**Kick-off: benchtop XYZ gantry vial filling machine**

Hospital pharmacies and small laboratories fill batches that are too small for a filling line, and they do it by hand. We will build them a benchtop XYZ gantry machine that brings a filling needle to each vial in turn. We expect to sell 60 a year. It is a middle-priced product: cost matters, but not more than clean filling.

What it must do:
- Take at least 150 vials of 24 mm in one load. It must also fill 16 mm vials, 35 mm high, up to the corner of the array, and pass over bottles 150 mm high. Necks open 8 mm or more.
- Fill 15 vials a minute with 10 ml of a watery liquid. Doses repeat within 1 %.
- Let the operator change the whole liquid path by hand, without tools.
- Carry 150 N of filled vials. The needle and its line weigh 0.2 kg, and the line pulls with up to 5 N.
- Store recipes and be set at the machine.

Where it stands:
- On a bench, within 700 mm wide, 600 mm deep and 500 mm high in use, not counting tubing to the supply bottle. At most 25 kg.
- On 230 V mains, drawing at most 220 W.
- Liquid will be spilt on it, and it is wiped down daily with a mild cleaner.

Safety and handling:
- Hands work close to it with no guard. No axis may push with more than 140 N, the limit for a hand.
- A stop must be in reach of the operator, and nothing may sink when power is cut.
- It must meet IEC 61010-1.
- For transport, whatever reaches over the vials must stow without unplugging its wiring.

Processes and suppliers are open.

**Design reasoning**

**1. Travel follows from the vials.** A 15 × 10 array of 24 mm vials spans about 337 × 217 mm between outer centres. I choose 400 × 250 mm of travel. The needle then reaches 7.3 mm from the tray's right wall and 7.6 mm from its rear wall, so a 16 mm vial in the corner is covered. With the fences out, 17 × 11 = 187 vials fit and are reached. The vertical stroke is 180 mm, with the needle tip 23 to 203 mm above the tray floor. A 3 mm needle in an 8 mm neck leaves 2.5 mm all round.

**2. The vials stand still.** A tray that moves front to back sweeps 290 + 250 = 540 mm. With an 88 mm column behind it that makes 628 mm, over the 600 allowed, and it shakes 15 kg of open vials. A bridge on two uprights needs two guides kept in step, and slots beside the tray where spills run. I choose one column that travels along the rear wall, with an arm that rises on it and a needle carriage that runs along the arm.

**3. A stalled axis sets the strength.** Process forces are only 5 N, so the worst load is a drive pushing against an obstacle. The motor current is set to keep that below 140 N.

| Axis | Needed, estimated | Running | Stalled |
|---|---|---|---|
| X, lead 10 | 5 kg × 2 m/s² + 5 N pull + 10 N drag = 25 N | 36 N | 2π × 0.9 × 0.5/1.5 × 0.5 / 0.010 = 94 N |
| Z, lead 4 | 22 N weight + 2.2 kg × 1 m/s² + 5 N pull + 10 N drag = 39 N | 45 N | 2π × 0.5 × 0.45/1.5 × 0.38 / 0.004 = 90 N |
| Y, lead 10 | 1 N + 5 N pull + 5 N drag = 11 N | 34 N | 75 N |

At 0.7 A, X would stall at 130 N, and a screw efficiency of 0.53 instead of 0.5 would already take it to 140 N. Polymer nuts on steep screws often do better. So X gets 0.5 A, Z 0.45 A and Y 0.9 A. On every machine, once run in, a force gauge checks each axis, and the current comes down further if one pushes with more than 115 N, the arm's weight included. Z runs with half its stalled push, so even then it keeps (115 − 22) / 2 = 46 N.

X and Y run at 120 mm/s, Z at 50 mm/s. At the arm's tip, 358 mm in front of the X guide, 115 N gives 41 N m. Two guide blocks 38 mm apart carry that as 1.1 kN each. At the arm's height it also twists the column's neck with 115 × 0.341 = 39 N m, and presses the same blocks sideways with 1.0 kN: 2.1 kN in all, of the 3.9 kN static rating usual for their size. In the neck's 27 × 10 mm section the twist gives 39 200 / (0.26 × 27 × 10²) = 56 MPa of shear. The tip's lever adds 115 × 374 / (10 × 27² / 6) = 35 MPa of bending. Together that is √(35² + 3 × 56²) = 103 MPa, against 276 MPa yield for 6061-T6. The first row of screw holes, where the bulkhead takes over, is still to be worked out.

**4. The rear wall is the X guide.** A 10 mm aluminium beam closes the base and carries two 12 mm rails, 59 mm apart. The column's neck, 10 mm thick, passes through a slot 11.6 mm high, too narrow for a finger. The deck overhangs the slot and sheds spills. A 10 mm screw runs in two clamped 608 bearings at the motor and one at the far end.

**5. The arm must not sink.** With a 10 mm lead, 22 N of weight could turn the Z screw with 22 × 0.010 / 2π = 35 mN m. Motor detent and nut preload hold an estimated 30, which leaves no sure margin without a brake. A 4 mm lead brings it down to 14 mN m before friction, and I fit no brake. The column is a milled channel, 54 mm wide, with the 15 mm rail inside its front wall and sheet covers behind.

**6. A slim arm that folds.** The arm is a 30 × 55 mm section, open on the right for rail and screw, with a cover. A 5 N side pull at its tip bends it by 5 × 367³ / (3 × 69 000 × 24 600) = 0.05 mm. The Y screw is the motor's own shaft, which saves a coupling and a bearing pair. The arm turns on a hollow pivot and rests on a toe; one M5 screw locks it at work and again when folded up. The leads run through the pivot and stay plugged in.

**7. The pump itself touches no liquid.** A piston pump doses well, but its seals must be cleaned between products. A peristaltic pump needs only new tubes. Six 16 mm rollers squeeze two silicone tubes of 3.2 mm bore. Their tracks are offset by 30°, half a roller pitch, so the pulses of one channel fall between those of the other. One channel sweeps 2π × 32.5 × π × 1.6² = 1.6 ml a turn; less what the rollers close off, both give about 2.8 ml. At 350 rpm, 10 ml takes 0.6 s. The motor drives the rotor directly and holds 2.2 × 1.6/2 = 1.76 N m; the torque to roll two tubes is to be tested. Latch, tube clamps and needle clamp all open by knob.

**8. Base, tray and spills.** The base is a folded shell of 1.5 mm stainless 304. The 444 × 290 mm tray lifts off, and sliding fences set it for each format. A gable over the mains inlet leads drips past it. The pump bowl drains to the bench.

**9. Wiring.** Supply and board hang under the deck, so the bottom plate comes off with no lead on it. An energy chain in the base and a smaller one in the column carry at most 24 V. Shell and chassis are earthed. A latching stop button and a reed switch at the pump latch cut motor power; the logic stays alive. Each slide homes on an optical switch. Recipes are set on a 5 inch touch screen and stored on the control board.

**10. Sixty a year pays for no tools.** Moulds, castings and extrusion dies are out. Sheet parts are laser-cut and folded, with inside bends of one thickness. Housings are milled with corner radii that a cutter can reach. Round parts are turned.

**Making**
- Stainless 304, laser and brake: shell, tray, fences. Tray strips and drip rail are laser-cut and welded on.
- Aluminium 6061-T6, milled and anodised: beam, column, carriages, arm, pump, screen case.
- Aluminium 5052-H32 sheet: covers, chassis, bottom plate, screen back.
- Acetal, milled: caps, needle clamp, tube flap.
- Stainless 303, turned: rollers, rotor shaft, pivot. Spigot and collar are turned from 316, and the needle is sawn from 316 tube.
- Bought: motors, guides, lead screws with polymer nuts, bearings, supply, display, chains, tubes.

**Assembly**
1. Weld strips, drip rail and studs to the shell; press in the nuts.
2. Build the X axis on its beam, slide it in from the rear and screw it through the sides.
3. Fit pump head, mount and motor, then screen and inlet.
4. Hang the chassis, fit the stop button, plug in from below and close the base.
5. Set the column on its dowels; fit Z carriage, drive, cap and covers.
6. Fit arm root, pivot and arm, then motor, cover and tip.
7. Fit needle, tubes and tray; teach the origin, run the axes in, set their currents by force gauge and calibrate by weighing.

For service, the column covers, arm cover and bottom plate each come off alone.

**Check against the brief**
- 150 vials: met, 187.
- 16 mm corner vial: met; the tip dips 12 mm into a 35 mm vial.
- 150 mm bottles: met, 203 mm under the raised needle.
- 8 mm necks: 2.5 mm all round; needle position to be tested. The slot splits the beam into two strips, which may let the column tilt. By how much must be calculated, and the beam made thicker if that uses up the 2.5 mm.
- 15 a minute: 0.2 s across, 1.1 s down and up over 28 mm, 0.6 s filling. That leaves 2 s of the 4 s for acceleration and settling, so the times fit. The pump's torque at that speed and the 5 m/s jet from the 2 mm needle bore are to be tested.
- 1 % dose: to be tested.
- Liquid path by hand: met, with spare needles whose collars are set beforehand.
- 150 N on the tray: met for strength. The deck, as a plate held at its edges, sees 0.093 × 150 / (444 × 290) × 331² / (1.5² / 6) = 32 MPa, against a yield of 205 MPa, but it sags an estimated 2 mm. Teach the needle depth with a full tray.
- 0.2 kg and 5 N: met by the arm, which the pull bends by 0.05 mm; open for the drives, see 140 N.
- Recipes set at the machine: screen and memory are there; the software is not shown and must be written.
- Size: 591 × 513 × 450 mm, within 700 × 600 × 500 mm, met without the delivery tube. With its loop as drawn it is about 600 wide and 480 high, but the loop gets up to 250 mm more slack as the needle comes forward. Its height there is to be measured, and a guide added if it passes 500 mm.
- 25 kg: estimated at 20 to 22, to be weighed.
- 220 W: the four motors' set currents add up to 3.45 A, so their two phases draw at most 1.8 × 3.45 × 24 = 149 W on average. With 6 W for the logic that is about 182 W from the mains at 85 % efficiency. Met.
- 140 N: to be measured. By current setting X gives an estimated 94 N, Y 75 N, and Z going down 90 + 22 = 112 N with the arm's weight. The force gauge holds every axis of each machine to 115 N. Z then runs with 45 N where it needs 39 N, which is little to spare; that it loses no steps is to be tested. The table leaves out the inertia of rotors and screws. Add it for every axis first, and lower the acceleration to suit; the cycle has time for that.
- Stop in reach: met, on the front wall between screen and pump, clear of the delivery tube. On the left wall it could not be seen from the front.
- No sinking: to be tested.
- Spills and wiping: to be tested. The column's slot stays open; it needs a lip seal if water reaches the screw or leads.
- IEC 61010-1: not met. The needle stays bare; only limited thrust protects a hand. That is not enough: 115 N on the 3.9 mm² of its end is 29 MPa, which pierces skin. Before release the needle must slide up through its block at little more than the line's 5 N pull, until its tip is inside, and the machine must then be tested. The model does not have this. Still to be worked out are a hold that keeps the needle's height against that pull and gives way just above it, and a guide that does not jam over the 76 mm to the tip while the line pulls sideways.
- Transport: met, but the folded arm stands about 640 mm high.
- Cost: not costed; to be priced at 60 a year before release.

The Z bearing pair lies flush under its retainer and may have slight end play. The arm's weight keeps it seated at rest. As Z starts down, drag, pull and acceleration leave an estimated 22 − 10 − 5 − 2 = 5 N of it, but play there hardly alters how deep the needle dips. The pair's seat must still become 0.3 mm shallower, as on X, so that the retainer clamps the pair.

design.py (build123d, millimetres) builds the pieces and their assembly, and ends with product, the parts list, where each made piece names the folder of its shop programs. Its other words: bodies: what moves as one, the first standing still; joins: how the copies of a body hold; joints: a tree, each at 0 in the pose drawn; after: joints that move first; holds_by: the pair that keeps a setting, or hand, or load; stops: copies that meet at the end of a range; couples: gears, screws, belts and cables; cables: drawn only; order: each copy with the way it comes from, and how far; show: about six seconds of the product at work; comes_out: pulls right out; carries: the load of its use; yearly: how many are made in a year; spec: the ratings, loads, sizes and flows of such a product; drives: what moves each axis; tools: tool points with their payload; unit: two parts of one bought reducer or screw; tolerances: datums, sizes and fits that matter, by piece. Part 1 of 4:

FILE: design.py
"""Benchtop XYZ vial filler: a stainless base with tray, twin peristaltic pump and touch screen
and a column, arm and needle carriage on linear guides and lead screws."""
import math
from functools import cache

from build123d import *


RIGHT, LEFT, REAR, FRONT, UP, DOWN = (1, 0, 0), (-1, 0, 0), (0, 1, 0), (0, -1, 0), (0, 0, 1), (0, 0, -1)
CUT = Mode.SUBTRACT

# ---- Threads and standard parts
PITCH = {2.5: 0.45, 3: 0.5, 4: 0.7, 5: 0.8, 6: 1, 14: 1}
CLEARANCE = {2.5: 2.9, 3: 3.4, 4: 4.5, 5: 5.5}
COUNTERBORE = {3: 6, 4: 8, 5: 9.5}
SUNK_HEAD = 2.24  # ISO 10642: head over thread
CLINCH = {3: (4.2, 6.3, 1.5), 4: (5.4, 7.9, 2)}  # shank, body, height
B608, B625, B685, B6000 = (8, 22, 7), (5, 16, 5), (5, 11, 5), (10, 26, 8)  # bore, outside, width
NEMA17, NEMA17_HOLES, NEMA17_PILOT, NEMA17_SINK = 42.3, 31, 22, 3
NEMA23, NEMA23_HOLES, NEMA23_PILOT, NEMA23_FLANGE = 56.4, 47.14, 38.1, 5
MOTOR_PLUG, MOTOR_LEAD, SWITCH_LEAD = 3.5, 3.6, 2.7
X_COUPLING, Z_COUPLING = dict(d=19, length=25, at=9, screw=6.5), dict(d=16, length=25, at=9, screw=5.3)  # at: from the motor's face; screw: off the axis
PUMP_COUPLING, KEY_HOLE = dict(d=25, length=30, at=2, screw=8.5), 6  # at: from the base's front face
MGN12 = dict(rail=12, high=8, pitch=25, wide=27, top=13, under=3, across=20)
MGN15 = dict(rail=15, high=10, pitch=40, wide=32, top=16, under=4, across=25)
RAIL_SINK = 4.5
SWITCH_PITCH, SWITCH_T, SWITCH_REACH = 8, 6, 12.5  # slotted optical switch: screws, thickness, screws to tip
BUMPER_D, BUMPER_T = 8, 3
LEAD_IN, PRESS, SOFT_PRESS = 0.5, 0.01, 0.04  # interference of a bearing in aluminium and in acetal
SLIDE, JOURNAL_PLAY = 0.01, 0.02  # an end bearing is pressed on one ring only: the other slides in its seat or on its journal
PIN_L, PIN_DEPTH, PIN_POSITION = 10, 5.6, 0.015  # locating dowels stand half in each piece; position: the zone for each hole of a pair
END_ROOM, ROTOR_ROOM = 1, 0.1  # seats are deeper than their bearings, so that lengths add up without loading the balls
TUBE_D, TUBE_BORE, TUBE_GRIP = 6.4, 3.2, 5.4  # a clamp squeezes the tube to TUBE_GRIP, and leaves its bore open

X_TRAVEL, Y_TRAVEL, Z_TRAVEL, OVERRUN = 400, 250, 180, 3  # the rubber stops stand 3 beyond each soft limit
X_RANGE, Y_RANGE, Z_RANGE = [(home - travel - OVERRUN, home + OVERRUN) for travel, home in ((X_TRAVEL, 4), (Y_TRAVEL, 8), (Z_TRAVEL, 7))]
# At the soft limits the needle stands 7.3 and 7.6 from the tray's right and rear walls, so it reaches a 16 mm vial (ISO 8362-1 2R) in the corner
X_LEAD, Y_LEAD, Z_LEAD = 10, 10, 4

# ---- Base: origin under the middle of the front wall
BASE_W, BASE_D, BASE_H, BASE_Z = 583, 331, 93, 18
DECK = BASE_Z + BASE_H
SHEET, COVER = 1.5, 2  # stainless sheet, aluminium covers; the inside bend radius is one thickness
RETURN, FRONT_RETURN, UPSTAND, SEAM = 18, 330, 9, 0.2  # the front return is short, so that the punch clears it when the sides are bent
CORNER_LAP = 7
STRIP_W, STRIP_H, STRIP_L, STRIP_CHAMFER, STRIP_Y, STRIP_X = 10, 6, 178, 2.5, 138, (-273, 245.2)
FOOT_D, FOOT_H = 26, BASE_Z - COVER
FEET = [(x, y) for x in (-268, 268) for y in (32, 307)]
RETURN_NUTS = [(x, y) for x in (-280.5, 280.5) for y in (75, 240)] + [(-100, 11), (100, 11)]
BEAM_FOOT_X = (-150, 150)
INLET, INLET_CUT, INLET_SCREWS = (100, 48), (48, 28), 40  # y and z on the left wall
USB, USB_D, STOP, STOP_D = (175, 48), 22, (-30, 34), 19  # the stop button: x and z on the front wall
DRIP_L, DRIP_RISE, DRIP_W, DRIP_T, DRIP_Z = 70, 9, 3, 4, 74
CHASSIS_X, CHASSIS_Y, CHASSIS_STEP, CHASSIS_DROP = (-225, 129), (20, 204), (12, 150), 10
CHASSIS_Z, CHASSIS_SCREWS = DECK - SHEET - CHASSIS_DROP - COVER, [(-215, 32), (-215, 140), (21.5, 32), (21.5, 197), (119, 197)]
SUPPLY, SUPPLY_SIZE, SUPPLY_HOLES = (-92, 85), (215, 115, 30), (150, 50)
EARTH_STUD, SHELL_STUD = (-214, 86), (146, 48)  # on the chassis and on the left wall
BOARD, BOARD_SIZE, BOARD_T, STANDOFF_H = (76, 106), (96, 170), 1.6, 8
BOARD_HOLES = [(x, y) for x in (-43, 43) for y in (-80, -29, 80)]
PLUGS = {"X motor": (31.5, 66, 0), "Z motor": (10.5, 66, 0), "Y motor": (-10.5, 66, 0), "Pump motor": (-31.5, 66, 0), "Screen": (-41, -45, 90), "Guard": (-33, 11, 90),
         "X home": (-41, 20, 90), "Z home": (41, 20, 90), "Y home": (41, 4, 90), "Stop": (-41, 4, 90), "Supply": (-40, -14, 90)}  # x, y, turn on the board
DRIVER_Y, DRIVER_SIZE = 45, (20.3, 15.2)  # each stands in front of its motor's plug
PLUG_H, PLUG_PITCH, SUPPLY_PITCH = 10, 2.5, 3.96  # JST XH and VH
VENTS = [(x, 178) for x in range(-190, 1, 16)] + [(x, 172) for x in range(150, 231, 16)]
CHAIN_Y, CHAIN_FIXED_X, CHAIN_FIXED_Z, CHAIN_LEG_W, CHAIN_EARS, CHAIN_EAR_H, CHAIN_H = 228, 44, 22.5, 30, 23, 7, 12

# ---- X axis: origin on the beam's inner face, level with the screw
BEAM_Y, X_AXIS_Z, BEAM_T, BEAM_L = 318.5, 64, 10, BASE_W - 2 * SHEET
BEAM_LOW, BEAM_HIGH = BASE_Z - X_AXIS_Z, DECK - SHEET - 0.1 - X_AXIS_Z
SIDE_SCREWS_Z = (44.5, 74.5)
X_SLOT, X_SLOT_H = (-188, 277), 11.6
X_RAIL_Z, X_RAIL_X, X_RAIL_L, RAIL_SEAT = 29.5, 33, 485, 1
X_RAIL_SCREWS = [(X_RAIL_X + MGN12["pitch"] * (i - 9), z) for z in (-X_RAIL_Z, X_RAIL_Z) for i in range(0, 19, 2)]
X_SCREW_Y, X_SCREW_D = -39.5, 10
X_MOTOR_X, X_MOTOR_L, X_HOUSING_L, X_HOUSING_FOOT, X_HOUSING_H = -236, 52, 54, 26, 57
X_HOUSING_SCREWS = [(13, -16), (13, 16)]
X_END_X, X_END_T = 276, 12
X_END_SCREWS = [(X_END_T / 2, -X_RAIL_Z), (X_END_T / 2, X_RAIL_Z)]
X_RETAINER_HOLES, X_BUMPER, X_SWITCH_Z = 31, (23.5, -18), 17
X_RETAINER_T, X_PAIR_PROUD = 3, 0.3  # the locating bearings stand proud of the housing, so that the retainer clamps their outer rings
X_CARRIAGE_X, X_PLATE_X, X_PLATE_Y, X_PLATE_H = 240, (-48, 26), (-20, RAIL_SEAT - MGN12["top"]), 86
X_PLATE_RELIEF = 12  # the plate's lower right corner passes over the rear foot's screw
X_BLOCKS, X_BLOCK_L, X_BLOCK_HOLES = [(-30, X_RAIL_Z), (8, X_RAIL_Z), (-11, -X_RAIL_Z)], 34.7, 15
X_BLOCK_SCREWS = [(x + i * X_BLOCK_HOLES / 2, z + j * MGN12["across"] / 2) for x, z in X_BLOCKS for i in (-1, 1) for j in (-1, 1)]
X_BOSS_X, X_BOSS_Y, X_BOSS_R = (-8, 12), -55, 16
X_NUT = dict(bore=X_SCREW_D, body=15, length=20, flange=30, thick=5, holes=23)
BRACKET_SCREWS, CHAIN_MOVING_X, X_FLAG = [(2, -50), (2, -27)], 2, (-27, -71)

# ---- Column: origin at the middle of its lower front edge
COLUMN_X, COLUMN_Y, COLUMN_Z = 244, 334, 37
COLUMN_W, COLUMN_D, COLUMN_H, COLUMN_SEAM, COLUMN_LIP = 54, 88, 409, 38, 50
COLUMN_FRONT, COLUMN_INSIDE = 8, 43
COLUMN_FOOT_T, COLUMN_FOOT_FLAT, CAP_T, CAP_SPIGOT = 10, 67, 4, 10
FOOT_SCREWS = [(-15, 4.5), (15, 4.5)]
NECK_X, NECK_T, NECK_LEVEL, NECK_LAP_X, CABLE_X = (-25, 11), 10, X_AXIS_Z - COLUMN_Z, -16, 16.5  # the X carriage's neck laps under a bulkhead
BULKHEAD_X, BULKHEAD_Y, BULKHEAD_H, NECK_WINDOW = 10.5, 38, 20, ((-18.5, 21.5), (15, 33))
NECK_SCREWS, NECK_DOWELS = [(x, y) for x in (-10.5, 5.5) for y in (14, 32)], [(-2.5, 13), (-2.5, 33)]
LEAD_PLUGS, LEAD_PLUG_Y, LEAD_PLUG_L, LEAD_PLUG_H = {"Y motor": -14, "Y home": -3, "Z home": 7}, 56, 20, 6  # behind the lower cover
COVER_SCREW_Y, COVER_SPLIT, COVER_VENT = 44.5, 79, 4
UPPER_SCREWS_Z, LOWER_SCREWS_Z = (86, 192, 298, 404), (7.5, 70.5)
UPPER_LEFT_Z, CAP_SCREW_Z = UPPER_SCREWS_Z[::3], UPPER_SCREWS_Z[-1]
Z_SCREW_Y, Z_SCREW_D, Z_MOTOR_L = 63.5, 8, 48
Z_HOUSING_Z, Z_HOUSING_H, Z_HOUSING_W, Z_HOUSING_RIB = 73, 49, 42, 2
Z_HOUSING_Y, Z_HOUSING_SCREWS_Z, COLUMN_KNOB_Z = 22, (83, 116), 103
Z_RAIL_Z, Z_RAIL_L, Z_RETAINER_HOLES, Z_BUMPER = 260.5, 275, 24, (-12, 33)
Z_RAIL_SCREWS = [(0, Z_RAIL_Z + MGN15["pitch"] * i) for i in range(-3, 4)]
Z_CARRIAGE_Z, Z_CARRIAGE_H, Z_BLOCKS, Z_BLOCK_L, Z_BLOCK_HOLES = 343.5, 85, (-21.5, 21.5), 42.1, 20
Z_BLOCK_SCREWS = [(i * MGN15["across"] / 2, z + j * Z_BLOCK_HOLES / 2) for z in Z_BLOCKS for i in (-1, 1) for j in (-1, 1)]
Z_PLATE_Y, Z_BLOCK_SEAT, Z_BODY_X = (COLUMN_FRONT + MGN15["top"], 32), 28.5, (-19, 7)
TONGUE_X, TONGUE_Y, Z_LUG = (-27.8, -8), (48, 58), (24, 70.5, 15)  # lug: width, reach, height
TONGUE_MID, Z_SLOT, Z_SLOT_Y = sum(TONGUE_Y) / 2, (139, 398), (TONGUE_Y[0] - 0.7, TONGUE_Y[1] + 0.7)
Z_CHAIN_X, Z_CHAIN_Z, Z_CHAIN_R, Z_CHAIN_W, Z_CHAIN_H, Z_CHAIN_ROOM, Z_LINK, Z_LINK_FLOOR = 14.8, 105, 18, 12.4, 10, 7, (-8, 16), 2  # it stands beside the screw
Z_CHAIN_Y = (Z_LUG[1] + Z_CHAIN_H - 2 * Z_CHAIN_R, Z_LUG[1])  # the faces that take its fixed and its moving end
Z_NUT = dict(bore=Z_SCREW_D, body=10.2, length=15, flange=22, thick=3.5, holes=16, flats=10.5)
Z_SWITCH_Z, Z_FLAG_Y, Z_FLAG_OUT = Z_CARRIAGE_H / 2 - SWITCH_REACH, TONGUE_Y[0] + SWITCH_T / 2, 7

# ---- Arm: origin on the Y screw, at the root's front face
ARM_X, ARM_Y, ARM_Z = 190.5, 338, 398
ARM_W, ARM_LOW, ARM_HIGH, ARM_L = 30, -37, 18, 367
ARM_SLOT, ARM_FLOOR, ARM_OPEN, ARM_ENDS = (10.5, 15), -32, 11, (13, 10)
ARM_WEB, ARM_PAD, ARM_STEP, ARM_CORNER = -11.5, -8, -11, 4.2
ARM_SCREWS, ARM_DOWELS = [(x, z) for x in (-7, 7) for z in (14.6, -16)], [(0, 14.6), (0, -16)]
ARM_COVER_SCREWS, TIP_DOWELS, TIP_GATE = [(3, y) for y in (-340, -240, -140, -40)], [(0, 12), (0, -28)], 12
ROOT_X, ROOT_Z, ROOT_L, ROOT_T, ROOT_FLANGE = (-26, 25.5), (-44, 28), 67, 9, 6
KEEL_X, KEEL_H, ROOT_CAP_T, ROOT_CAP_X = (-2, 12), 20, 7, 21.2  # the root's keel lies under the Y motor, against the Z carriage's cheek
ROOT_CAP_SCREWS, ROOT_COVER_SCREWS = [(x, ROOT_L - ROOT_CAP_T / 2) for x in (-15, 5)], [(5, 21), (5, 36)]
# The arm folds up by 90 degrees about a hollow pivot. The sizes of cheek, stops and lock are counted from the pivot
FOLD_Y, FOLD_Z = TONGUE_MID + COLUMN_Y - ARM_Y, ROOT_Z[0] + COVER + KEEL_H / 2
PIVOT_D, PIVOT_BORE, PIVOT_HEAD, PIVOT_GRIP, PIVOT_PLAY, TONGUE_WAY = 14, 11, (17, 5), 8, 0.03, (6.6, 12)  # head: across flats, height
CHEEK_R, WEB_T, TOE, HORN, LOCK, PARK_R, PARK_SEAT = 28.5, 4, (-36.5, -5), (16, 37), (-22, -4), 35, 10
Y_MOTOR_L, Y_SCREW_D, Y_RAIL_Y, Y_RAIL_Z, Y_RAIL_L = 34, 6, -200.5, -18, 305
Y_RAIL_SCREWS = [(Y_RAIL_Y + MGN12["pitch"] * (i - 5.5), Y_RAIL_Z) for i in (0, 2, 4, 6, 8, 9, 11)]
Y_SWITCH, Y_PEDESTAL, Y_BUMPER = (3, -16, -24.5), (-29, -17.5), (7, -13.5)
Y_LEAD_WAY, Y_LEAD_D, Y_LEAD_NOTCH = (-7.5, -26.5), 9.5, (-30, -21)  # the home switch's plug passes them
Y_NUT = dict(bore=Y_SCREW_D, body=10, length=14, flange=21, thick=6, holes=15)
TIP_W, TIP_T, TIP_PLUG, TIP_TUBE_Z, TIP_KNOB_Z, TIP_PIN_Z = 32, 11, 6, 8, -11.5, -27
TIP_SCREWS, FLAP_T, FLAP_TOP, LUG_W, LUG_H, LUG_ROOM = [(-7, -19), (7, -19)], 10, 16, 15, 8, 3.2
FLAP_Z, FLAP_SLOT, EDGE = (TIP_PIN_Z - FLAP_T / 2, FLAP_TOP), (8, 5), 1  # open, the flap's end stops on the cap; in its slot it swings 15 degrees on the knob's stud

# ---- Needle carriage: origin on the Y screw, at the nut's flange
CARRIAGE_Y = -31
Y_PLATE_X, Y_PLATE_FRONT, Y_BOSS, Y_BOSS_X = (ARM_PAD + MGN12["top"], 11.5), -75, 14, -10.5
Y_BLOCK_Y, Y_BLOCK_L, Y_BLOCK_HOLES, Y_BLOCK_SEAT = -52.3, 45.4, 20, 8
Y_BLOCK_SCREWS = [(Y_BLOCK_Y + i * Y_BLOCK_HOLES / 2, Y_RAIL_Z + j * MGN12["across"] / 2) for i in (-1, 1) for j in (-1, 1)]
BLADE_Z, BLADE_Y, BLADE_SCREWS, LEG_X, LEG_LOW = (11.25, 14.25), (-33, 7), [(-7, -8), (7, -8)], (16, 23), -13
HOLDER_X, HOLDER_Y, HOLDER_Z, HOLDER_SCREWS = (23, 36.7), (-33, 11), (-14, 18), [(-7, -7), (-7, 9)]
HOLDER_MID, HOLDER_KNOB_Y, HOLDER_PIN, HOLDER_SINK = sum(HOLDER_Z) / 2, -14.5, (43.5, -29), 3.7
NEEDLE, NEEDLE_D, NEEDLE_BORE, NEEDLE_L = (37, 5.5), 3, 2, 119
COLLAR_D, COLLAR_H, COLLAR_BORE, COLLAR_THREAD, COLLAR_CORE = 15, 8, 3.05, 8.3, 9.1
SPIGOT_D, SPIGOT_L, SPIGOT_GRIP, SPIGOT_NECK, NECK_Z = 4.2, 14, 3, 3.6, (4, 10)
KNOB_D, KNOB_GRIP, KNOB_H = 24, 19, 9

# ---- Tray: origin under the middle of its rear wall's outer face; it is pushed against the upstand and the right strip
TRAY_X, TRAY_Y, TRAY_W, TRAY_D, TRAY_H, TRAY_RIM, TRAY_T = 18, 329.3, 444, 290, 32, 10, 1.2
SLOT_Z, SLOT_W, THUMB_D = 17.5, 6, 4
FENCE_Y, FENCE_NUT, FENCE_TAB, FENCE_FOOT, FENCE_NOTCH, FENCE_TRAVEL = -147, 12, 20, 12, 9, 124
FENCE_W, FENCE_FOOT_W, FENCE_H = TRAY_W - 2 * TRAY_T - 0.6, 422, 31
LEAF_X, LEAF_L, LEAF_T, LEAF_TOP, LEAF_FLANGE, LEAF_NUT, LEAF_TAB, LEAF_TRAVEL = 27.8, 140, 1.5, 13, 9, 10, 16.5, 224
LOW_HEAD = (12, 2.5)  # the rear leaf's screw passes 2.5 over the upstand
VIAL_D, VIAL_H, VIAL_WALL, VIAL_FILL, VIAL_PITCH, VIAL_ROWS = 24, 47, 1, 33, 24.1, (8, 6)

# ---- Screen: origin at the middle of its face
SCREEN_X, SCREEN_Y, SCREEN_Z, SCREEN_LEAN = -165, -46.3, 67.5, 30
CASE, CASE_T, CASE_R, FACE, FACE_T, PICTURE = (160, 106), 14, 7, (150, 96), 1.5, (112, 68)
DISPLAY, DISPLAY_T, DISPLAY_R, BACK, CASE_BACK, CASE_HOLE, BEZEL_SCREWS = (121, 76), 8.5, 3, (146, 92), 3, 20, (136, 76)
CASE_SCREWS = [(x, y) for x in (-39, 39) for y in (-10, 18)]
WEDGE_W, WEDGE_Z, WEDGE_WINDOW = 96, (32, 95), (60, 47)
GASKET, FOAM, WEDGE_PAD, PUMP_PAD = 1, 1.5, (88, 55, 3), (84, 44, 8)  # a pad bears on the wall, and the foam round it is squeezed by a third
WEDGE_MID = sum(WEDGE_Z) / 2
WEDGE_SCREWS = [(x, z) for x in (-39, 39) for z in (-22, 20)]

# ---- Pump: origin on the rotor's axis, at the base's front wall
PUMP_X, PUMP_Z = 171, 60
PUMP_OUTLINE = [(-70, 50), (-70, -5), (-30, -46), (30, -46), (70, -5), (70, 28.5), (31, 50)]
BACK_T, BODY_T, FACE_PLATE_T, PUMP_CHAMFERS = 18, 58, 14, (2.5, 1.5)  # chamfers of face and back
BODY_Y = (-GASKET - BACK_T - BODY_T, -GASKET - BACK_T)
PUMP_MID = sum(BODY_Y) / 2
TIE_X, TIE_Z, TIE_SINK = 55, -7, 5.2
TIE_SCREWS = [(-TIE_X, TIE_Z), (TIE_X, TIE_Z)]
PUMP_DOWELS, DRAINS, DRAIN_D = [(-38, -24), (38, -24)], [(0, -14), (0, 14)], 8
PILOT_D, PILOT_BORE, PILOT_L, SEAL = 34, 28, 4.5, (8, 16, 5)  # the back plate's pilot reaches through the wall into the mount
REED, REED_D, REED_L, REED_DEPTH, MAGNET = (-60, 38), 6, 20, 16, (6, 3)  # opens the stop loop when the latch bar is off
MOUNT_W, MOUNT_L, MOUNT_SCREWS, PUMP_MOTOR_L = 80, 36.5, [(x, z) for x in (-34, 34) for z in (-12, 12)], 82
ROLLERS, ROLLER_D, ROLLER_CIRCLE, ROLLER_L = 6, 16, 25, 44
DISC_D, DISC_T, DISC_PILOT, DISC_SCREW_CIRCLE, HUB_D, HUB_L, DRIVE_D, DRIVE_END = 66, 6, 14, 11.5, 31, 45, 8, 16
ROLLER_SEAT = round(B685[1] - PRESS, 2)
TRACK_R = ROLLER_CIRCLE + ROLLER_D / 2 + 0.85 * (TUBE_D - TUBE_BORE)  # the rollers squeeze both tube walls by 15 %
FRONT_ARC, REAR_ARC = (30, 120), (60, 150)  # half a roller pitch apart, so that the pulses cancel
TRACK_T, TRACK_Y, TRACK_TOP, TRACK_FLAT, TRACK_LOW = 28, 14.5, 51, (-16, 18), 12.5
TRACK_PIN, TRACK_PIN_D, TRACK_PIN_L, KNUCKLE_R, TAIL_Z, POST_X = (60, 22), 6, 70, 9.5, (22, 31), -48
SHOULDER_Z, CRADLE_R, BOWL_R = -2, 8, 36
LATCH_X, LATCH_W, LATCH_L, LATCH_H, LATCH_SETS, LATCH_SCREW_L = -60, 20, 56, 27.5, (-16, 16), 50
LATCH_LIFT, TRACK_SWING = 70, 115  # with the latch lifted off, a track swings past upright to its stop pin
STOP_PIN_D, STOP_PIN_R, STOP_PIN_OUT, STOP_PIN_ANGLE, GROOVE_PLAY = 4, 7, 4, 180 - TRACK_SWING / 2, 0.1
TUBES_Y, TUBE_WRAP, TUBE_BEND = (PUMP_MID - 13, PUMP_MID + 13), 30, (30, 25)
JAW_TILT, JAW_REACH, JAW_W, JAW_L, JAW_H, JAW_LIP, JAW_SLIT, JAW_VEE = 12, 36, 17, 56, 15, 6, 1, TUBE_GRIP / 2 * (1 + math.sqrt(2))
Y_ANGLE, Y_STEM, BARB_D, BARB_L, BARB_CONE = 22, 10, 4, 9, 4

# ---- Places
BASE = Pos(0, 0, BASE_Z)
X_AXIS = Pos(0, BEAM_Y, X_AXIS_Z)
X_DRIVE = X_AXIS * Pos(X_MOTOR_X, X_SCREW_Y, 0)
X_END = X_AXIS * Pos(X_END_X, X_SCREW_Y, 0)
X_CARRIAGE = X_AXIS * Pos(X_CARRIAGE_X, 0, 0)
COLUMN = Pos(COLUMN_X, COLUMN_Y, COLUMN_Z)
Z_DRIVE = COLUMN * Pos(0, Z_SCREW_Y, Z_HOUSING_Z)
Z_CARRIAGE = COLUMN * Pos(0, 0, Z_CARRIAGE_Z)
CAP = COLUMN * Pos(0, 0, COLUMN_H)
ARM = Pos(ARM_X, ARM_Y, ARM_Z)
TIP = ARM * Pos(0, -ARM_L, 0)
CARRIAGE = ARM * Pos(0, CARRIAGE_Y, 0)
TRAY = Pos(TRAY_X, TRAY_Y, DECK)
FENCE = TRAY * Pos(0, FENCE_Y, 0)
REAR_LEAF = TRAY * Pos(LEAF_X - LEAF_T, -TRAY_T, SLOT_Z)
FRONT_LEAF = FENCE * Pos(LEAF_X, 0, SLOT_Z) * Rot(180, 0, 0)
WEDGE = Pos(SCREEN_X, -GASKET, WEDGE_MID)
SCREEN = Pos(SCREEN_X, SCREEN_Y, SCREEN_Z) * Rot(90 - SCREEN_LEAN, 0, 0)
PUMP = Pos(PUMP_X, 0, PUMP_Z)
ROTOR = PUMP * Pos(0, PUMP_MID, 0)
SUCTION_Y = Pos(400, -7, 3.4) * Rot(0, 0, 197)
DELIVERY_Y = Pos(12, -28, 15) * Rot(0, -22, -8) * Rot(65, 0, 0)


def polar(radius, angle):
    return radius * math.cos(math.radians(angle)), radius * math.sin(math.radians(angle))


def square(across, along=None):
    """Four points of a hole pattern."""
    return [(i * across / 2, j * (along or across) / 2) for i in (-1, 1) for j in (-1, 1)]


def shifted(points, u, v):
    return [(a + u, b + v) for a, b in points]


def tube_exit(bend, tilt):
    """Where a pump tube that leaves the rotor has curved out to a slope of tilt."""
    x, z = polar(TRACK_R - TUBE_D / 2 + bend, TUBE_WRAP)
    dx, dz = polar(bend, 90 - tilt)
    return x - dx, z - dz


JAW_X, JAW_Z = tube_exit(TUBE_BEND[1], JAW_TILT)
JAW = Pos(JAW_X, 0, JAW_Z) * Rot(0, JAW_TILT, 0) * Pos(JAW_REACH, 0, -TUBE_D / 2)
ROLLER_POINTS = [polar(ROLLER_CIRCLE, 90 + 360 * i / ROLLERS) for i in range(ROLLERS)]
DISC_SCREWS = [polar(DISC_SCREW_CIRCLE, 90 + 120 * i) for i in range(3)]
STOP_PIN = shifted([polar(STOP_PIN_R, STOP_PIN_ANGLE)], *TRACK_PIN)[0]


# ======== Features

def spots(way, level, points=((0, 0),)):
    """Places on the face at that level which looks along way; points give the other two coordinates, in the order x, y, z."""
    axis = [abs(v) for v in way].index(1)
    return [Plane((*p[:axis], level, *p[axis:]), x_dir=REAR if axis == 0 else RIGHT, z_dir=way).location for p in points]


def spot(way, level, u=0, v=0):
    return spots(way, level, [(u, v)])[0]


def block(x, y, z, mode=Mode.ADD):
    with Locations((x[0], y[0], z[0])):
        Box(x[1] - x[0], y[1] - y[0], z[1] - z[0], align=Align.MIN, mode=mode)


def span(u, v, radius=0, mode=Mode.ADD):
    """A rectangle of a sketch, between limits."""
    with Locations(((u[0] + u[1]) / 2, (v[0] + v[1]) / 2)):
        if radius:
            RectangleRounded(u[1] - u[0], v[1] - v[0], radius, mode=mode)
        else:
            Rectangle(u[1] - u[0], v[1] - v[0], mode=mode)


def outline(points, mode=Mode.ADD):
    turn = sum(a[0] * b[1] - a[1] * b[0] for a, b in zip(points, points[1:] + points[:1]))
    Polygon(*(points if turn > 0 else points[::-1]), align=None, mode=mode)


def round_off(sketch, corners, radius):
    fillet([sketch.vertices().sort_by_distance(c)[0] for c in corners], radius)


def both(width):
    return -width / 2, width / 2


def across_y(y):
    """The sketch plane (x, z) at y; it extrudes toward the front."""
    return Plane.XZ.offset(-y)


def hole(places, d, depth):
    with Locations(*places):
        Cylinder(d / 2, depth, align=(Align.CENTER, Align.CENTER, Align.MAX), mode=CUT)


def cone(places, d, depth):
    with Locations(*places):
        Cone(d / 2 - depth, d / 2, depth, align=(Align.CENTER, Align.CENTER, Align.MAX), mode=CUT)


def tapped(places, size, grip):
    """A blind thread for a screw that enters by grip, with its run-out and core hole."""
    thread = round(grip + 1.6 * PITCH[size], 1)
    hole(places, size, thread)
    hole(places, size - PITCH[size], round(thread + 1.6 * PITCH[size], 1))


def counterbored(places, size, sink, depth):
    hole(places, CLEARANCE[size], depth)
    hole(places, COUNTERBORE[size], sink)


def countersunk(places, size, depth):
    hole(places, CLEARANCE[size], depth)
    cone(places, SUNK_HEAD * size, (SUNK_HEAD * size - CLEARANCE[size]) / 2)


def seat(places, d, depth):
    """A bored seat with its lead-in."""
    hole(places, d, depth)
    cone(places, d + 2 * LEAD_IN, LEAD_IN)


def hubs(size):
    """Where a coupling's two clamp screws stand along its shaft."""
    return [size["at"] + size["length"] * share for share in (0.18, 0.82)]


def folded(thickness, *points):
    """The section of folded sheet whose middle line has these corners."""
    with BuildSketch() as section:
        with BuildLine():
            FilletPolyline(*points, radius=1.5 * thickness)
        trace(line_width=thickness)
    return section.sketch


def turned(*steps):
    """The half section of a round piece, from its corners (diameter, z), in the plane XZ."""
    with BuildSketch(Plane.XZ) as section:
        outline([(d / 2, z) for d, z in steps])
    return section.sketch


def slot(plane, ends, z, depth):
    """A slot in which a thumb screw travels between ends."""
    with BuildSketch() as shape:
        with Locations((sum(ends) / 2, z)):
            SlotOverall(abs(ends[1] - ends[0]) + THUMB_D, SLOT_W)
    extrude(plane * shape.sketch, amount=depth, both=True, mode=CUT)


# ======== Base

def make_base_shell():
    half, top, mid, bend = BASE_W / 2, BASE_H - SHEET / 2, SHEET / 2, 2 * SHEET
    with BuildPart() as shell:
        sides = folded(SHEET, (RETURN - half, mid), (mid - half, mid), (mid - half, top), (half - mid, top), (half - mid, mid), (half - RETURN, mid))
        extrude(across_y(BASE_D - bend) * sides, amount=BASE_D - 2 * bend - SEAM)
        block(both(BASE_W), (0, CORNER_LAP + SEAM), (0, BASE_H - bend), CUT)
        front = folded(SHEET, (mid, 0), (mid, top), (BASE_D - mid, top), (BASE_D - mid, BASE_H + UPSTAND))
        extrude(Plane.YZ * front, amount=half - bend - SEAM, both=True)
        block(both(FRONT_RETURN + 2), (0, SHEET), (0, bend), CUT)
        extrude(Plane.YZ * folded(SHEET, (RETURN, mid), (mid, mid), (mid, 2 * bend)), amount=FRONT_RETURN / 2, both=True)
        # The front wall wraps round both corners. Its seams are welded and dressed; here they stand open by 0.2
        walls = (bend, BASE_H - bend)
        corners = folded(SHEET, (mid - half, CORNER_LAP), (mid - half, mid), (half - mid, mid), (half - mid, CORNER_LAP))
        extrude(Plane.XY.offset(bend + SEAM) * corners, amount=BASE_H - 2 * (bend + SEAM))
        for x in (-half, half - SHEET):
            block((x, x + SHEET), (CORNER_LAP + SEAM, BASE_D), walls)
        fillet(shell.edges().filter_by(Axis.Y).group_by(Axis.Z)[-1], 4)
        hole(spots(DOWN, 0, RETURN_NUTS), CLINCH[4][0], SHEET)
        for way in (LEFT, RIGHT):
            hole(spots(way, way[0] * half, [(BEAM_Y + BEAM_T / 2, z - BASE_Z) for z in SIDE_SCREWS_Z]), CLEARANCE[4], SHEET)
        hole([spot(FRONT, 0, PUMP_X, PUMP_Z - BASE_Z)], PILOT_D + 0.4, SHEET)
        hole([spot(FRONT, 0, *STOP)], STOP_D + 0.2, SHEET)
        hole(spots(FRONT, 0, shifted([REED], PUMP_X, PUMP_Z - BASE_Z)), REED_D + 2, SHEET)
        hole(spots(FRONT, 0, shifted(MOUNT_SCREWS, PUMP_X, PUMP_Z - BASE_Z)), CLEARANCE[5], SHEET)
        hole([spot(FRONT, 0, SCREEN_X, WEDGE_MID - BASE_Z)], 30, SHEET)
        hole(spots(FRONT, 0, shifted(WEDGE_SCREWS, SCREEN_X, WEDGE_MID - BASE_Z)), CLEARANCE[4], SHEET)
        with BuildSketch(Plane.YZ.offset(-half)):  # inlet, USB socket and earth stud
            with Locations(INLET):
                RectangleRounded(*INLET_CUT, 2)
                with GridLocations(0, INLET_SCREWS, 1, 2):
                    Circle(CLINCH[3][0] / 2)
            with Locations(USB):
                Circle(USB_D / 2 + 0.1)
            with Locations(SHELL_STUD):
                Circle(2)
        extrude(amount=SHEET, mode=CUT)
    return shell.part


BEAM_FOOT_SCREWS = [(x, BEAM_Y + BEAM_T / 2) for x in BEAM_FOOT_X]
SUPPLY_SCREWS = shifted(square(*SUPPLY_HOLES), *SUPPLY)
BOARD_SCREWS = shifted(BOARD_HOLES, *BOARD)
CHAIN_SCREWS = [(0, -CHAIN_EARS / 2), (0, CHAIN_EARS / 2)]


def make_bottom_plate():  # only a cover: it comes off without a lead on it
    with BuildPart() as plate:
        with BuildSketch():
            span(both(BASE_W - 7), (3.5, BASE_D - 1), 4)
            with Locations(*VENTS):
                SlotOverall(40, 4, rotation=90, mode=CUT)
            for points, size in ((RETURN_NUTS + BEAM_FOOT_SCREWS, 4), (FEET, 5)):
                with Locations(*points):
                    Circle(CLEARANCE[size] / 2, mode=CUT)
        extrude(amount=-COVER)
    return plate.part


def make_chassis():  # hangs under the deck with supply and board, whose plugs face the bottom plate; its leg holds the X chain
    (left, right), (front, rear), (step_x, step_y) = CHASSIS_X, CHASSIS_Y, CHASSIS_STEP
    mid, leg_y, foot = COVER / 2, rear + 1.5 * COVER, CHAIN_FIXED_Z - CHASSIS_Z
    with BuildPart() as chassis:
        with BuildSketch() as plate:
            outline([(left, front), (right, front), (right, rear), (step_x, rear), CHASSIS_STEP, (left, step_y)])
            fillet(plate.vertices(), 4)
            for points, d in ((CHASSIS_SCREWS + SUPPLY_SCREWS, CLEARANCE[4]), ([EARTH_STUD], 4)):
                with Locations(*points):
                    Circle(d / 2, mode=CUT)
        extrude(amount=COVER)
        leg = folded(COVER, (step_y, mid), (leg_y, mid), (leg_y, foot - mid), (CHAIN_Y + CHAIN_EARS / 2 + 6, foot - mid))
        extrude(Plane.YZ.offset(CHAIN_FIXED_X) * leg, amount=CHAIN_LEG_W / 2, both=True)
        hole(spots(UP, COVER, BOARD_SCREWS), CLINCH[3][0], COVER)
        hole(spots(UP, foot, shifted(CHAIN_SCREWS, CHAIN_FIXED_X, CHAIN_Y)), CLEARANCE[3], COVER)
    return chassis.part


def make_drip_rail():  # a gable over the mains inlet, which leads what runs off the deck past it
    with BuildPart() as rail:
        with BuildSketch():
            eaves = [(-DRIP_L / 2, 0), (0, DRIP_RISE), (DRIP_L / 2, 0)]
            outline(eaves + shifted(eaves[::-1], 0, DRIP_W))
        extrude(amount=DRIP_T)
    return rail.part


def make_tray_strip():
    with BuildPart() as strip:
        block(both(STRIP_W), (0, STRIP_L), (0, STRIP_H))
        chamfer(strip.edges().filter_by(Axis.Z), STRIP_CHAMFER)
    return strip.part


def make_control_board():
    with BuildPart() as board:
        with BuildSketch():
            Rectangle(*BOARD_SIZE)
            with Locations(*BOARD_HOLES):
                Circle(1.6, mode=CUT)
            with Locations(PLUGS["Supply"][:2]), GridLocations(0, SUPPLY_PITCH, 1, 2):
                Circle(0.85, mode=CUT)
        extrude(amount=BOARD_T)
    return board.part


# ======== X axis

def make_x_beam():  # the base's rear wall
    half, notch = BEAM_L / 2, BEAM_LOW + 3.5
    with BuildPart() as beam:
        with BuildSketch(across_y(BEAM_T)):
            right = [(half - 30, BEAM_LOW), (half - RETURN, notch), (half, notch), (half, BEAM_HIGH - 2), (half - 2, BEAM_HIGH)]
            outline(right + [(-x, z) for x, z in reversed(right)])
            with Locations((sum(X_SLOT) / 2, 0)):
                SlotOverall(X_SLOT[1] - X_SLOT[0], X_SLOT_H, mode=CUT)
        extrude(amount=BEAM_T)
        with BuildSketch(across_y(RAIL_SEAT)):  # rail seats
            with Locations((X_RAIL_X, -X_RAIL_Z), (X_RAIL_X, X_RAIL_Z)):
                RectangleRounded(X_RAIL_L + 5, MGN12["rail"] + 0.1, 2.2)
        extrude(amount=RAIL_SEAT, mode=CUT)
        tapped(spots(FRONT, RAIL_SEAT, X_RAIL_SCREWS), 3, 4.5)
        countersunk(spots(REAR, BEAM_T, shifted(X_HOUSING_SCREWS, X_MOTOR_X, 0) + shifted(X_END_SCREWS, X_END_X, 0)), 4, BEAM_T)
        for way in (LEFT, RIGHT):
            tapped(spots(way, way[0] * half, [(BEAM_T / 2, z - X_AXIS_Z) for z in SIDE_SCREWS_Z]), 4, 8.5)
        tapped(spots(DOWN, BEAM_LOW, [(x, BEAM_T / 2) for x in BEAM_FOOT_X]), 4, 6.5)
    return beam.part


X_HOUSING_NOSE = X_PLATE_Y[0] - X_SCREW_Y - 2
X_SWITCH = spot(FRONT, -X_HOUSING_H / 2, X_HOUSING_L - SWITCH_REACH, X_SWITCH_Z)
X_RETAINER_SCREWS = [(0, -X_RETAINER_HOLES / 2), (0, X_RETAINER_HOLES / 2)]


def switch_screws(switch, level=0):
    return [switch * Pos(0, y, level) for y in both(SWITCH_PITCH)]


def make_x_housing():  # motor, coupling and the locating bearing pair on one axis
    half, face = X_HOUSING_H / 2, X_HOUSING_L - X_PAIR_PROUD
    with BuildPart() as housing:
        block((0, X_HOUSING_FOOT), (-half, -X_SCREW_Y), (-half, half))
        block((0, face), (-half, X_HOUSING_NOSE), (-half, half))
        seat([spot(RIGHT, face)], B608[1], 2 * B608[2] - X_PAIR_PROUD)
        hole([spot(RIGHT, face)], 19, face)
        hole([spot(LEFT, 0)], 26, X_HOUSING_L - 2 * B608[2] - 2)
        seat([spot(LEFT, 0)], NEMA23_PILOT + 0.1, 2)
        tapped(spots(LEFT, 0, square(NEMA23_HOLES)), 4, 7)
        tapped(spots(RIGHT, face, X_RETAINER_SCREWS), 3, 6.5)
        tapped(spots(REAR, -X_SCREW_Y, X_HOUSING_SCREWS), 4, 10)
        tapped(switch_screws(X_SWITCH), 3, 6)
        hole(spots(DOWN, -half, [(x, X_COUPLING["screw"]) for x in hubs(X_COUPLING)]), KEY_HOLE, half - 6)  # in line with the coupling's clamp screws
    return housing.part


def make_x_end_block():
    foot = -X_SCREW_Y
    with BuildPart() as end:
        with BuildSketch(Plane.YZ) as shape:
            outline([(foot, -35.5), (foot, 35.5), (foot - 14, 35.5), (-17, 12), (-17, -12), (foot - 14, -35.5)])
            round_off(shape, [(-17, 12), (-17, -12)], 12)
        extrude(amount=X_END_T)
        seat([spot(LEFT, 0)], B608[1] + SLIDE, B608[2] + END_ROOM)
        hole([spot(LEFT, 0)], 19, X_END_T)
        tapped(spots(REAR, foot, X_END_SCREWS), 4, 10)
    return end.part


def nut_screws(nut, upright=False):
    return [(0, v) if upright else (v, 0) for v in both(nut["holes"])]


def make_x_carriage():  # its neck reaches through the beam and into the column
    half, (front, rear), column_x, column_y = X_PLATE_H / 2, X_PLATE_Y, COLUMN_X - X_CARRIAGE_X, COLUMN_Y - BEAM_Y
    with BuildPart() as carriage:
        with BuildSketch(across_y(rear)):
            span(X_PLATE_X, (-half, half), 3)
            span((column_x + NECK_X[1], X_PLATE_X[1] + 10), (-8.5, 15), 8.2, CUT)  # cable way
            outline(shifted([(-X_PLATE_RELIEF, 0), (0, 0), (0, X_PLATE_RELIEF)], X_PLATE_X[1], -half), CUT)
        extrude(amount=rear - front)
        with Locations((column_x, column_y, 0)):
            block(NECK_X, (rear - column_y, -0.5), both(NECK_T))
            block((NECK_LAP_X, NECK_X[1]), (-0.5, BULKHEAD_Y), both(NECK_T))
            hole(spots(DOWN, -NECK_T / 2, NECK_SCREWS), CLEARANCE[5], NECK_T)
            hole(spots(UP, NECK_T / 2, NECK_DOWELS), 4, PIN_DEPTH)
        block(X_BOSS_X, (X_BOSS_Y, front), (-X_BOSS_R, X_BOSS_R))
        counterbored(spots(FRONT, front, X_BLOCK_SCREWS), 3, 3, rear - front)
        hole([spot(LEFT, X_BOSS_X[0], X_SCREW_Y)], X_NUT["body"] + 0.2, X_BOSS_X[1] - X_BOSS_X[0])
        tapped(spots(LEFT, X_BOSS_X[0], shifted(nut_screws(X_NUT, True), X_SCREW_Y, 0)), 3, 7)
        tapped(spots(UP, X_BOSS_R, BRACKET_SCREWS), 3, 4.5)
    return carriage.part


def make_chain_bracket():  # carries the chain's moving end; its finger is the X home flag
    chain_y = CHAIN_Y - BEAM_Y
    with BuildPart() as bracket:
        with BuildSketch() as shape:
            span(X_BOSS_X, (chain_y - CHAIN_EARS / 2 - 5, X_PLATE_Y[0] - 1), 2)
            span((X_FLAG[0], 0), (X_FLAG[1] - 1.5, X_FLAG[1] + 1.5))
            round_off(shape, [(X_BOSS_X[0], X_FLAG[1] - 1.5), (X_BOSS_X[0], X_FLAG[1] + 1.5)], 1.5)
            with Locations(*BRACKET_SCREWS, *shifted(CHAIN_SCREWS, CHAIN_MOVING_X, chain_y)):
                Circle(CLEARANCE[3] / 2, mode=CUT)
        extrude(amount=SHEET)
    return bracket.part


def retainer(bearing, holes, thickness):
    """A plate that holds a bearing's outer ring."""
    with BuildPart() as plate:
        with BuildSketch():
            Circle(bearing[1] / 2 + 3)
            SlotCenterToCenter(holes, 10)
            Circle(0.39 * bearing[1], mode=CUT)
            with GridLocations(holes, 0, 2, 1):
                Circle(CLEARANCE[3] / 2, mode=CUT)
        extrude(amount=thickness)
    return plate.part


def make_x_retainer():
    return retainer(B608, X_RETAINER_HOLES, X_RETAINER_T)


def make_z_retainer():
    return retainer(B625, Z_RETAINER_HOLES, SHEET)


# ======== Column

def cover_screws(x, right, left):
    """Places of the cover screws on the faces at plus and minus x."""
    return spots(RIGHT, x, [(COVER_SCREW_Y, z) for z in right]) + spots(LEFT, -x, [(COVER_SCREW_Y, z) for z in left])


def make_column():
    half, inside, low = COLUMN_W / 2, -COLUMN_INSIDE / 2, NECK_LEVEL + NECK_T / 2
    with BuildPart() as column:
        with BuildSketch() as section:
            span(both(COLUMN_W), (0, COLUMN_SEAM))
            chamfer(section.vertices().group_by(Axis.Y)[0], 1)
            span(both(COLUMN_W - 2 * COVER), (COLUMN_SEAM, COLUMN_LIP))
            span(both(COLUMN_INSIDE), (COLUMN_FRONT, COLUMN_LIP), mode=CUT)
        extrude(amount=COLUMN_H)
        block((-half, 0), (Z_SLOT_Y[0], COLUMN_LIP), Z_SLOT, CUT)  # slot for the arm's tongue
        tapped(spots(REAR, COLUMN_FRONT, Z_RAIL_SCREWS), 3, 4.5)
        with BuildSketch(across_y(BULKHEAD_Y)) as bulkhead:  # it stands on the neck; the leads rise on its right
            span((-half, inside), (0, low + 2 * BULKHEAD_H))
            span((inside, BULKHEAD_X), (low, low + BULKHEAD_H))
            round_off(bulkhead, [(inside, low), (inside, low + BULKHEAD_H)], 5.2)
        extrude(amount=BULKHEAD_Y - COLUMN_FRONT)
        with BuildSketch(across_y(COLUMN_FRONT + 0.5)):  # window for the neck, the leads and their plugs
            span(*NECK_WINDOW, 4.2)
        extrude(amount=COLUMN_FRONT + 0.5, mode=CUT)
        tapped(spots(DOWN, low, NECK_SCREWS), 5, 10)
        hole(spots(DOWN, low, NECK_DOWELS), 4, PIN_DEPTH)
        countersunk([spot(FRONT, 0, 0, CAP_SCREW_Z)], 2.5, COLUMN_FRONT)
        hole(cover_screws(half, UPPER_SCREWS_Z + LOWER_SCREWS_Z, UPPER_LEFT_Z + LOWER_SCREWS_Z), 2.5, 6)
        countersunk(spots(LEFT, -half, [(Z_HOUSING_Y, z) for z in Z_HOUSING_SCREWS_Z]), 4, 6)
        hole([spot(LEFT, -half, Z_HOUSING_Y, COLUMN_KNOB_Z)], CLEARANCE[4], 6)
        tapped(spots(DOWN, 0, FOOT_SCREWS), 3, 6)
    return column.part


def make_column_foot():
    with BuildPart() as foot:
        with BuildSketch(Plane.YZ):
            outline([(0, 0), (0, -COLUMN_FOOT_T), (COLUMN_FOOT_FLAT, -COLUMN_FOOT_T), (COLUMN_D, -1), (COLUMN_D, 0)])
        extrude(amount=COLUMN_W / 2, both=True)
        countersunk(spots(DOWN, -COLUMN_FOOT_T, FOOT_SCREWS), 3, COLUMN_FOOT_T)
    return foot.part


def column_cover_section():
    x, y = (COLUMN_W - COVER) / 2, COLUMN_D - COVER / 2
    return folded(COVER, (-x, COLUMN_SEAM + SEAM), (-x, y), (x, y), (x, COLUMN_SEAM + SEAM))


def make_upper_cover():
    half = COLUMN_W / 2
    with BuildPart() as cover:
        extrude(Plane.XY.offset(COVER_SPLIT) * column_cover_section(), amount=COLUMN_H - COVER_SPLIT)
        with BuildSketch(Plane.YZ):  # the motor breathes through this gap
            span((COLUMN_LIP, COLUMN_D + 10), (COVER_SPLIT - 10, COVER_SPLIT + COVER_VENT), 3)
        extrude(amount=half, both=True, mode=CUT)
        with BuildSketch(Plane.YZ):  # slot for the arm's tongue
            span((0, Z_SLOT_Y[1]), Z_SLOT, 1)
        extrude(amount=-half, mode=CUT)
        countersunk(cover_screws(half, UPPER_SCREWS_Z, UPPER_LEFT_Z) + [spot(REAR, COLUMN_D, 0, CAP_SCREW_Z)], 2.5, COVER)
    return cover.part


def make_lower_cover():
    with BuildPart() as cover:
        extrude(column_cover_section(), amount=COVER_SPLIT - SEAM)
        countersunk(cover_screws(COLUMN_W / 2, LOWER_SCREWS_Z, LOWER_SCREWS_Z), 2.5, COVER)
    return cover.part


def make_column_cap():
    front, rear = COLUMN_FRONT + 0.1, COLUMN_D - COVER - 0.1
    with BuildPart() as cap:
        with BuildSketch() as lid:
            span(both(COLUMN_W), (0, COLUMN_D))
            fillet(lid.vertices().group_by(Axis.Y)[-1], 2 * COVER)
            fillet(lid.vertices().group_by(Axis.Y)[0], 1.5)
        extrude(amount=CAP_T)
        chamfer(cap.edges().group_by(Axis.Z)[-1], 1)
        with BuildSketch():  # spigot with the Z screw's top bearing
            span(both(COLUMN_INSIDE - 0.2), (front, rear), 2)
        extrude(amount=-CAP_SPIGOT)
        seat([spot(DOWN, -CAP_SPIGOT, 0, Z_SCREW_Y)], B625[1] - SOFT_PRESS, B625[2] + END_ROOM)
        hole([spot(DOWN, -CAP_SPIGOT, 0, Z_SCREW_Y)], 12, B625[2] + 2)
        hole([spot(DOWN, -CAP_SPIGOT, 0, Z_FLAG_Y)], 3, 9.5)
        tapped([spot(FRONT, front, 0, CAP_SCREW_Z - COLUMN_H), spot(REAR, rear, 0, CAP_SCREW_Z - COLUMN_H)], 2.5, 8)
    return cap.part


def link_screws(link, level=0):
    return [link * Pos(x, 0, level) for x in both(8)]


Z_LINKS = [spot(FRONT, Z_CHAIN_Y[0] - Z_SCREW_Y, Z_CHAIN_X, Z_CHAIN_Z - Z_HOUSING_Z) * Rot(0, 0, 90), spot(REAR, Z_CHAIN_Y[1], Z_CHAIN_X) * Rot(0, 0, -90)]

def make_z_housing():
    half, left, front, step = Z_HOUSING_W / 2, -COLUMN_INSIDE / 2, COLUMN_FRONT - Z_SCREW_Y, Z_CHAIN_Y[0] - Z_SCREW_Y
    with BuildPart() as housing:
        with BuildSketch() as shape:
            outline([(left, front), (Z_HOUSING_RIB, front), (Z_HOUSING_RIB, step), (half, step), (half, half), (left, half)])
            round_off(shape, [(Z_HOUSING_RIB, step)], 6.2)
        extrude(amount=Z_HOUSING_H)
        seat([spot(UP, Z_HOUSING_H)], B625[1], 2 * B625[2])
        hole([spot(UP, Z_HOUSING_H)], 13, Z_HOUSING_H)
        hole([spot(DOWN, 0)], 19, Z_HOUSING_H - 2 * B625[2] - 2)
        seat([spot(DOWN, 0)], NEMA17_PILOT + 0.1, 2.5)
        tapped(spots(DOWN, 0, square(NEMA17_HOLES)), 3, 5)
        tapped(link_screws(Z_LINKS[0]), 2.5, 4.5)
        tapped(spots(UP, Z_HOUSING_H, [(x, 0) for x in both(Z_RETAINER_HOLES)]), 3, 6.5)
        tapped(spots(LEFT, left, [(Z_HOUSING_Y - Z_SCREW_Y, z - Z_HOUSING_Z) for z in (*Z_HOUSING_SCREWS_Z, COLUMN_KNOB_Z)]), 4, 10.5)
        hole(spots(REAR, half, [(-Z_COUPLING["screw"], z) for z in hubs(Z_COUPLING)]), KEY_HOLE, half - 4)  # in line with the coupling's clamp screws
    return housing.part


Z_SWITCH = spot(REAR, TONGUE_Y[0], 0, Z_SWITCH_Z) * Rot(0, 0, -90)  # its fork opens upward, toward the flag in the cap
CHEEK_X, PIVOT_AT = (ARM_X + KEEL_X[1] - COLUMN_X, TONGUE_X[0]), (TONGUE_MID, ARM_Z + FOLD_Z - COLUMN_Z - Z_CARRIAGE_Z)


def cheek_section(web):
    """The Z carriage's cheek about the pivot. Its toe carries the arm at work; on the thin web beside the Y motor, a horn stops the folded arm."""
    r = KEEL_H / 2
    with BuildSketch() as section:
        span((-CHEEK_R, HORN[0] if web else 0), (-r, CHEEK_R if web else r))
        Circle(CHEEK_R, mode=Mode.INTERSECT)
        Circle(r)
        span((TOE[0], 0), (-r, TOE[1]))
        round_off(section, [(-CHEEK_R, TOE[1])], 3.2)
        if web:
            outline([(r, 0), (HORN[0], 0), (HORN[0], HORN[1] - 3), (HORN[0] - 3, HORN[1]), (r, HORN[1])])
            round_off(section, [(r, CHEEK_R - 2)], 3.2)
    return Pos(*PIVOT_AT) * section.sketch


def make_z_carriage():
    half, lug, low = Z_CARRIAGE_H / 2, Z_LUG[2] / 2, PIVOT_AT[1] - KEEL_H / 2
    (left, right), (tip, heel) = Z_BODY_X, TONGUE_X
    with BuildPart() as carriage:
        block((left, MGN15["wide"] / 2), Z_PLATE_Y, (-half, half))
        block(Z_BODY_X, (Z_PLATE_Y[1], TONGUE_Y[0]), (-half, half))
        with BuildSketch(across_y(TONGUE_Y[1])) as tongue:
            outline([(tip, low), (right, low), (right, lug), (heel, lug), (heel, half), (tip, half)])
            round_off(tongue, [(heel, lug)], 5.2)
        extrude(amount=TONGUE_Y[1] - TONGUE_Y[0])
        block(both(Z_LUG[0]), (TONGUE_Y[0], Z_LUG[1]), (-lug, lug))
        block((0, Z_CHAIN_X + Z_CHAIN_W / 2), (Z_SCREW_Y - 1.5, Z_LUG[1]), (-lug, lug))  # ear for the chain's moving end
        extrude(Plane.YZ.offset(CHEEK_X[0]) * cheek_section(False), amount=tip - CHEEK_X[0])
        extrude(Plane.YZ.offset(tip - WEB_T) * cheek_section(True), amount=WEB_T)
        counterbored(spots(REAR, TONGUE_Y[1], Z_BLOCK_SCREWS), 3, TONGUE_Y[1] - Z_BLOCK_SEAT, TONGUE_Y[1] - Z_PLATE_Y[0])
        hole([spot(UP, lug, 0, Z_SCREW_Y)], Z_NUT["body"] + 0.2, Z_LUG[2])
        tapped(spots(UP, lug, shifted(nut_screws(Z_NUT), 0, Z_SCREW_Y)), 3, 6.5)
        tapped(switch_screws(Z_SWITCH), 3, 6)
        tapped(link_screws(Z_LINKS[1]), 2.5, 4.5)
        tapped([spot(LEFT, CHEEK_X[0], *PIVOT_AT)], PIVOT_D, PIVOT_GRIP)
        hole(spots(LEFT, CHEEK_X[0], shifted([LOCK], *PIVOT_AT)), 5, tip - CHEEK_X[0])
        tapped(spots(LEFT, tip, shifted([(0, PARK_R)], *PIVOT_AT)), 5, 9.3)
        with BuildSketch(Plane.YZ.offset(CHEEK_X[0])):  # the arm's leads run through the tongue, which keeps them off the screw
            with Locations(PIVOT_AT):
                SlotOverall(TONGUE_WAY[1], TONGUE_WAY[0], rotation=90)
        extrude(amount=right - CHEEK_X[0], mode=CUT)
    return carriage.part


# ======== Arm

ROOT_INSIDE_Z = (ROOT_Z[0] + COVER, ROOT_Z[1] - COVER)
ROOT_END = ROOT_L - ROOT_CAP_T


def root_section(inset, right=ROOT_X[1]):
    """The root box seen from the front, with its two left corners round."""
    with BuildSketch() as section:
        span((ROOT_X[0] + inset, right), (ROOT_Z[0] + inset, ROOT_Z[1] - inset))
        fillet(section.vertices().group_by(Axis.X)[0], 2 * COVER - min(inset, COVER))
    return section.sketch


def make_arm_root():  # holds the Y motor; pivot and lock screw clamp its keel to the cheek
    (low, high), keel, park = (FOLD_Z - KEEL_H / 2, FOLD_Z + KEEL_H / 2), KEEL_X[1] - KEEL_X[0], (FOLD_Y - PARK_R, FOLD_Z)
    with BuildPart() as root:
        extrude(across_y(ROOT_FLANGE) * root_section(0), amount=ROOT_FLANGE)
        extrude(across_y(ROOT_T) * root_section(COVER), amount=ROOT_T - ROOT_FLANGE)
        block(KEEL_X, (ROOT_T, ROOT_END), (low, high))
        with BuildSketch(Plane.YZ.offset(KEEL_X[1])) as lug:  # lies on the cheek's toe; folded, it meets the horn and takes the lock screw
            nose, sole = FOLD_Y - CHEEK_R - 0.5, FOLD_Z + TOE[1]
            outline([(0, low), (ROOT_T, low), (ROOT_T, sole), (nose, sole), (nose, high), (0, high)])
            round_off(lug, [(ROOT_T, sole)], 3.2)
            round_off(lug, [(nose, sole), (nose, high)], 4.5)
        extrude(amount=ROOT_X[1] - KEEL_X[1])
        hole([spot(FRONT, 0)], NEMA17_PILOT + 0.1, ROOT_T)
        hole([spot(FRONT, 0, *Y_LEAD_WAY)], Y_LEAD_D, ROOT_T)
        counterbored(spots(REAR, ROOT_T, ARM_SCREWS), 3, 3.2, ROOT_T)
        hole(spots(FRONT, 0, ARM_DOWELS), 3, PIN_DEPTH)
        tapped(spots(REAR, ROOT_T, square(NEMA17_HOLES)), 3, 4)
        seat([spot(LEFT, KEEL_X[0], FOLD_Y, FOLD_Z)], PIVOT_D + PIVOT_PLAY, keel)  # bored, since the pivot's thread passes it
        hole(spots(LEFT, KEEL_X[0], shifted([LOCK], FOLD_Y, FOLD_Z)), CLEARANCE[5], keel)
        counterbored([spot(LEFT, KEEL_X[0], *park)], 5, PARK_SEAT - KEEL_X[0], ROOT_X[1] - KEEL_X[0])
        tapped(spots(DOWN, low, ROOT_COVER_SCREWS), 2.5, 6)
    return root.part


PIVOT_L = KEEL_X[1] - KEEL_X[0] + PIVOT_GRIP
PIVOT_STEPS = [(PIVOT_D - 1.5, -PIVOT_L), (PIVOT_D, 0.75 - PIVOT_L), (PIVOT_D, 0)]


def make_pivot():  # a hollow screw M14 x 1; it bears at z = 0, and the 2 mm plugs pass its bore
    across, high = PIVOT_HEAD
    with BuildPart() as pivot:
        with BuildSketch():
            RegularPolygon(across / 2, 6, major_radius=False)
        extrude(amount=high)
        revolve(turned((0, -PIVOT_L), *PIVOT_STEPS, (0, 0)))
        seat([spot(UP, high)], PIVOT_BORE, high + PIVOT_L)
    return pivot.part


def make_root_cover():
    x, low, high = ROOT_X[0] + COVER / 2, ROOT_Z[0] + COVER / 2, ROOT_Z[1] - COVER / 2
    with BuildPart() as cover:
        extrude(across_y(ROOT_L) * folded(COVER, (KEEL_X[1] - 0.5, low), (x, low), (x, high), (ROOT_X[1], high)), amount=ROOT_L - ROOT_FLANGE - 0.1)
        countersunk(spots(DOWN, ROOT_Z[0], ROOT_COVER_SCREWS + ROOT_CAP_SCREWS), 2.5, COVER)
    return cover.part


def make_root_cap():  # comes off with the root cover
    with BuildPart() as cap:
        extrude(across_y(ROOT_L) * Pos(0, -0.1) * root_section(COVER + 0.1, ROOT_CAP_X), amount=ROOT_CAP_T - 0.1)
        tapped(spots(DOWN, ROOT_INSIDE_Z[0], ROOT_CAP_SCREWS), 2.5, 6)
    return cap.part


Y_SWITCH_PLACE = spot(RIGHT, *Y_SWITCH) * Rot(0, 0, 180)
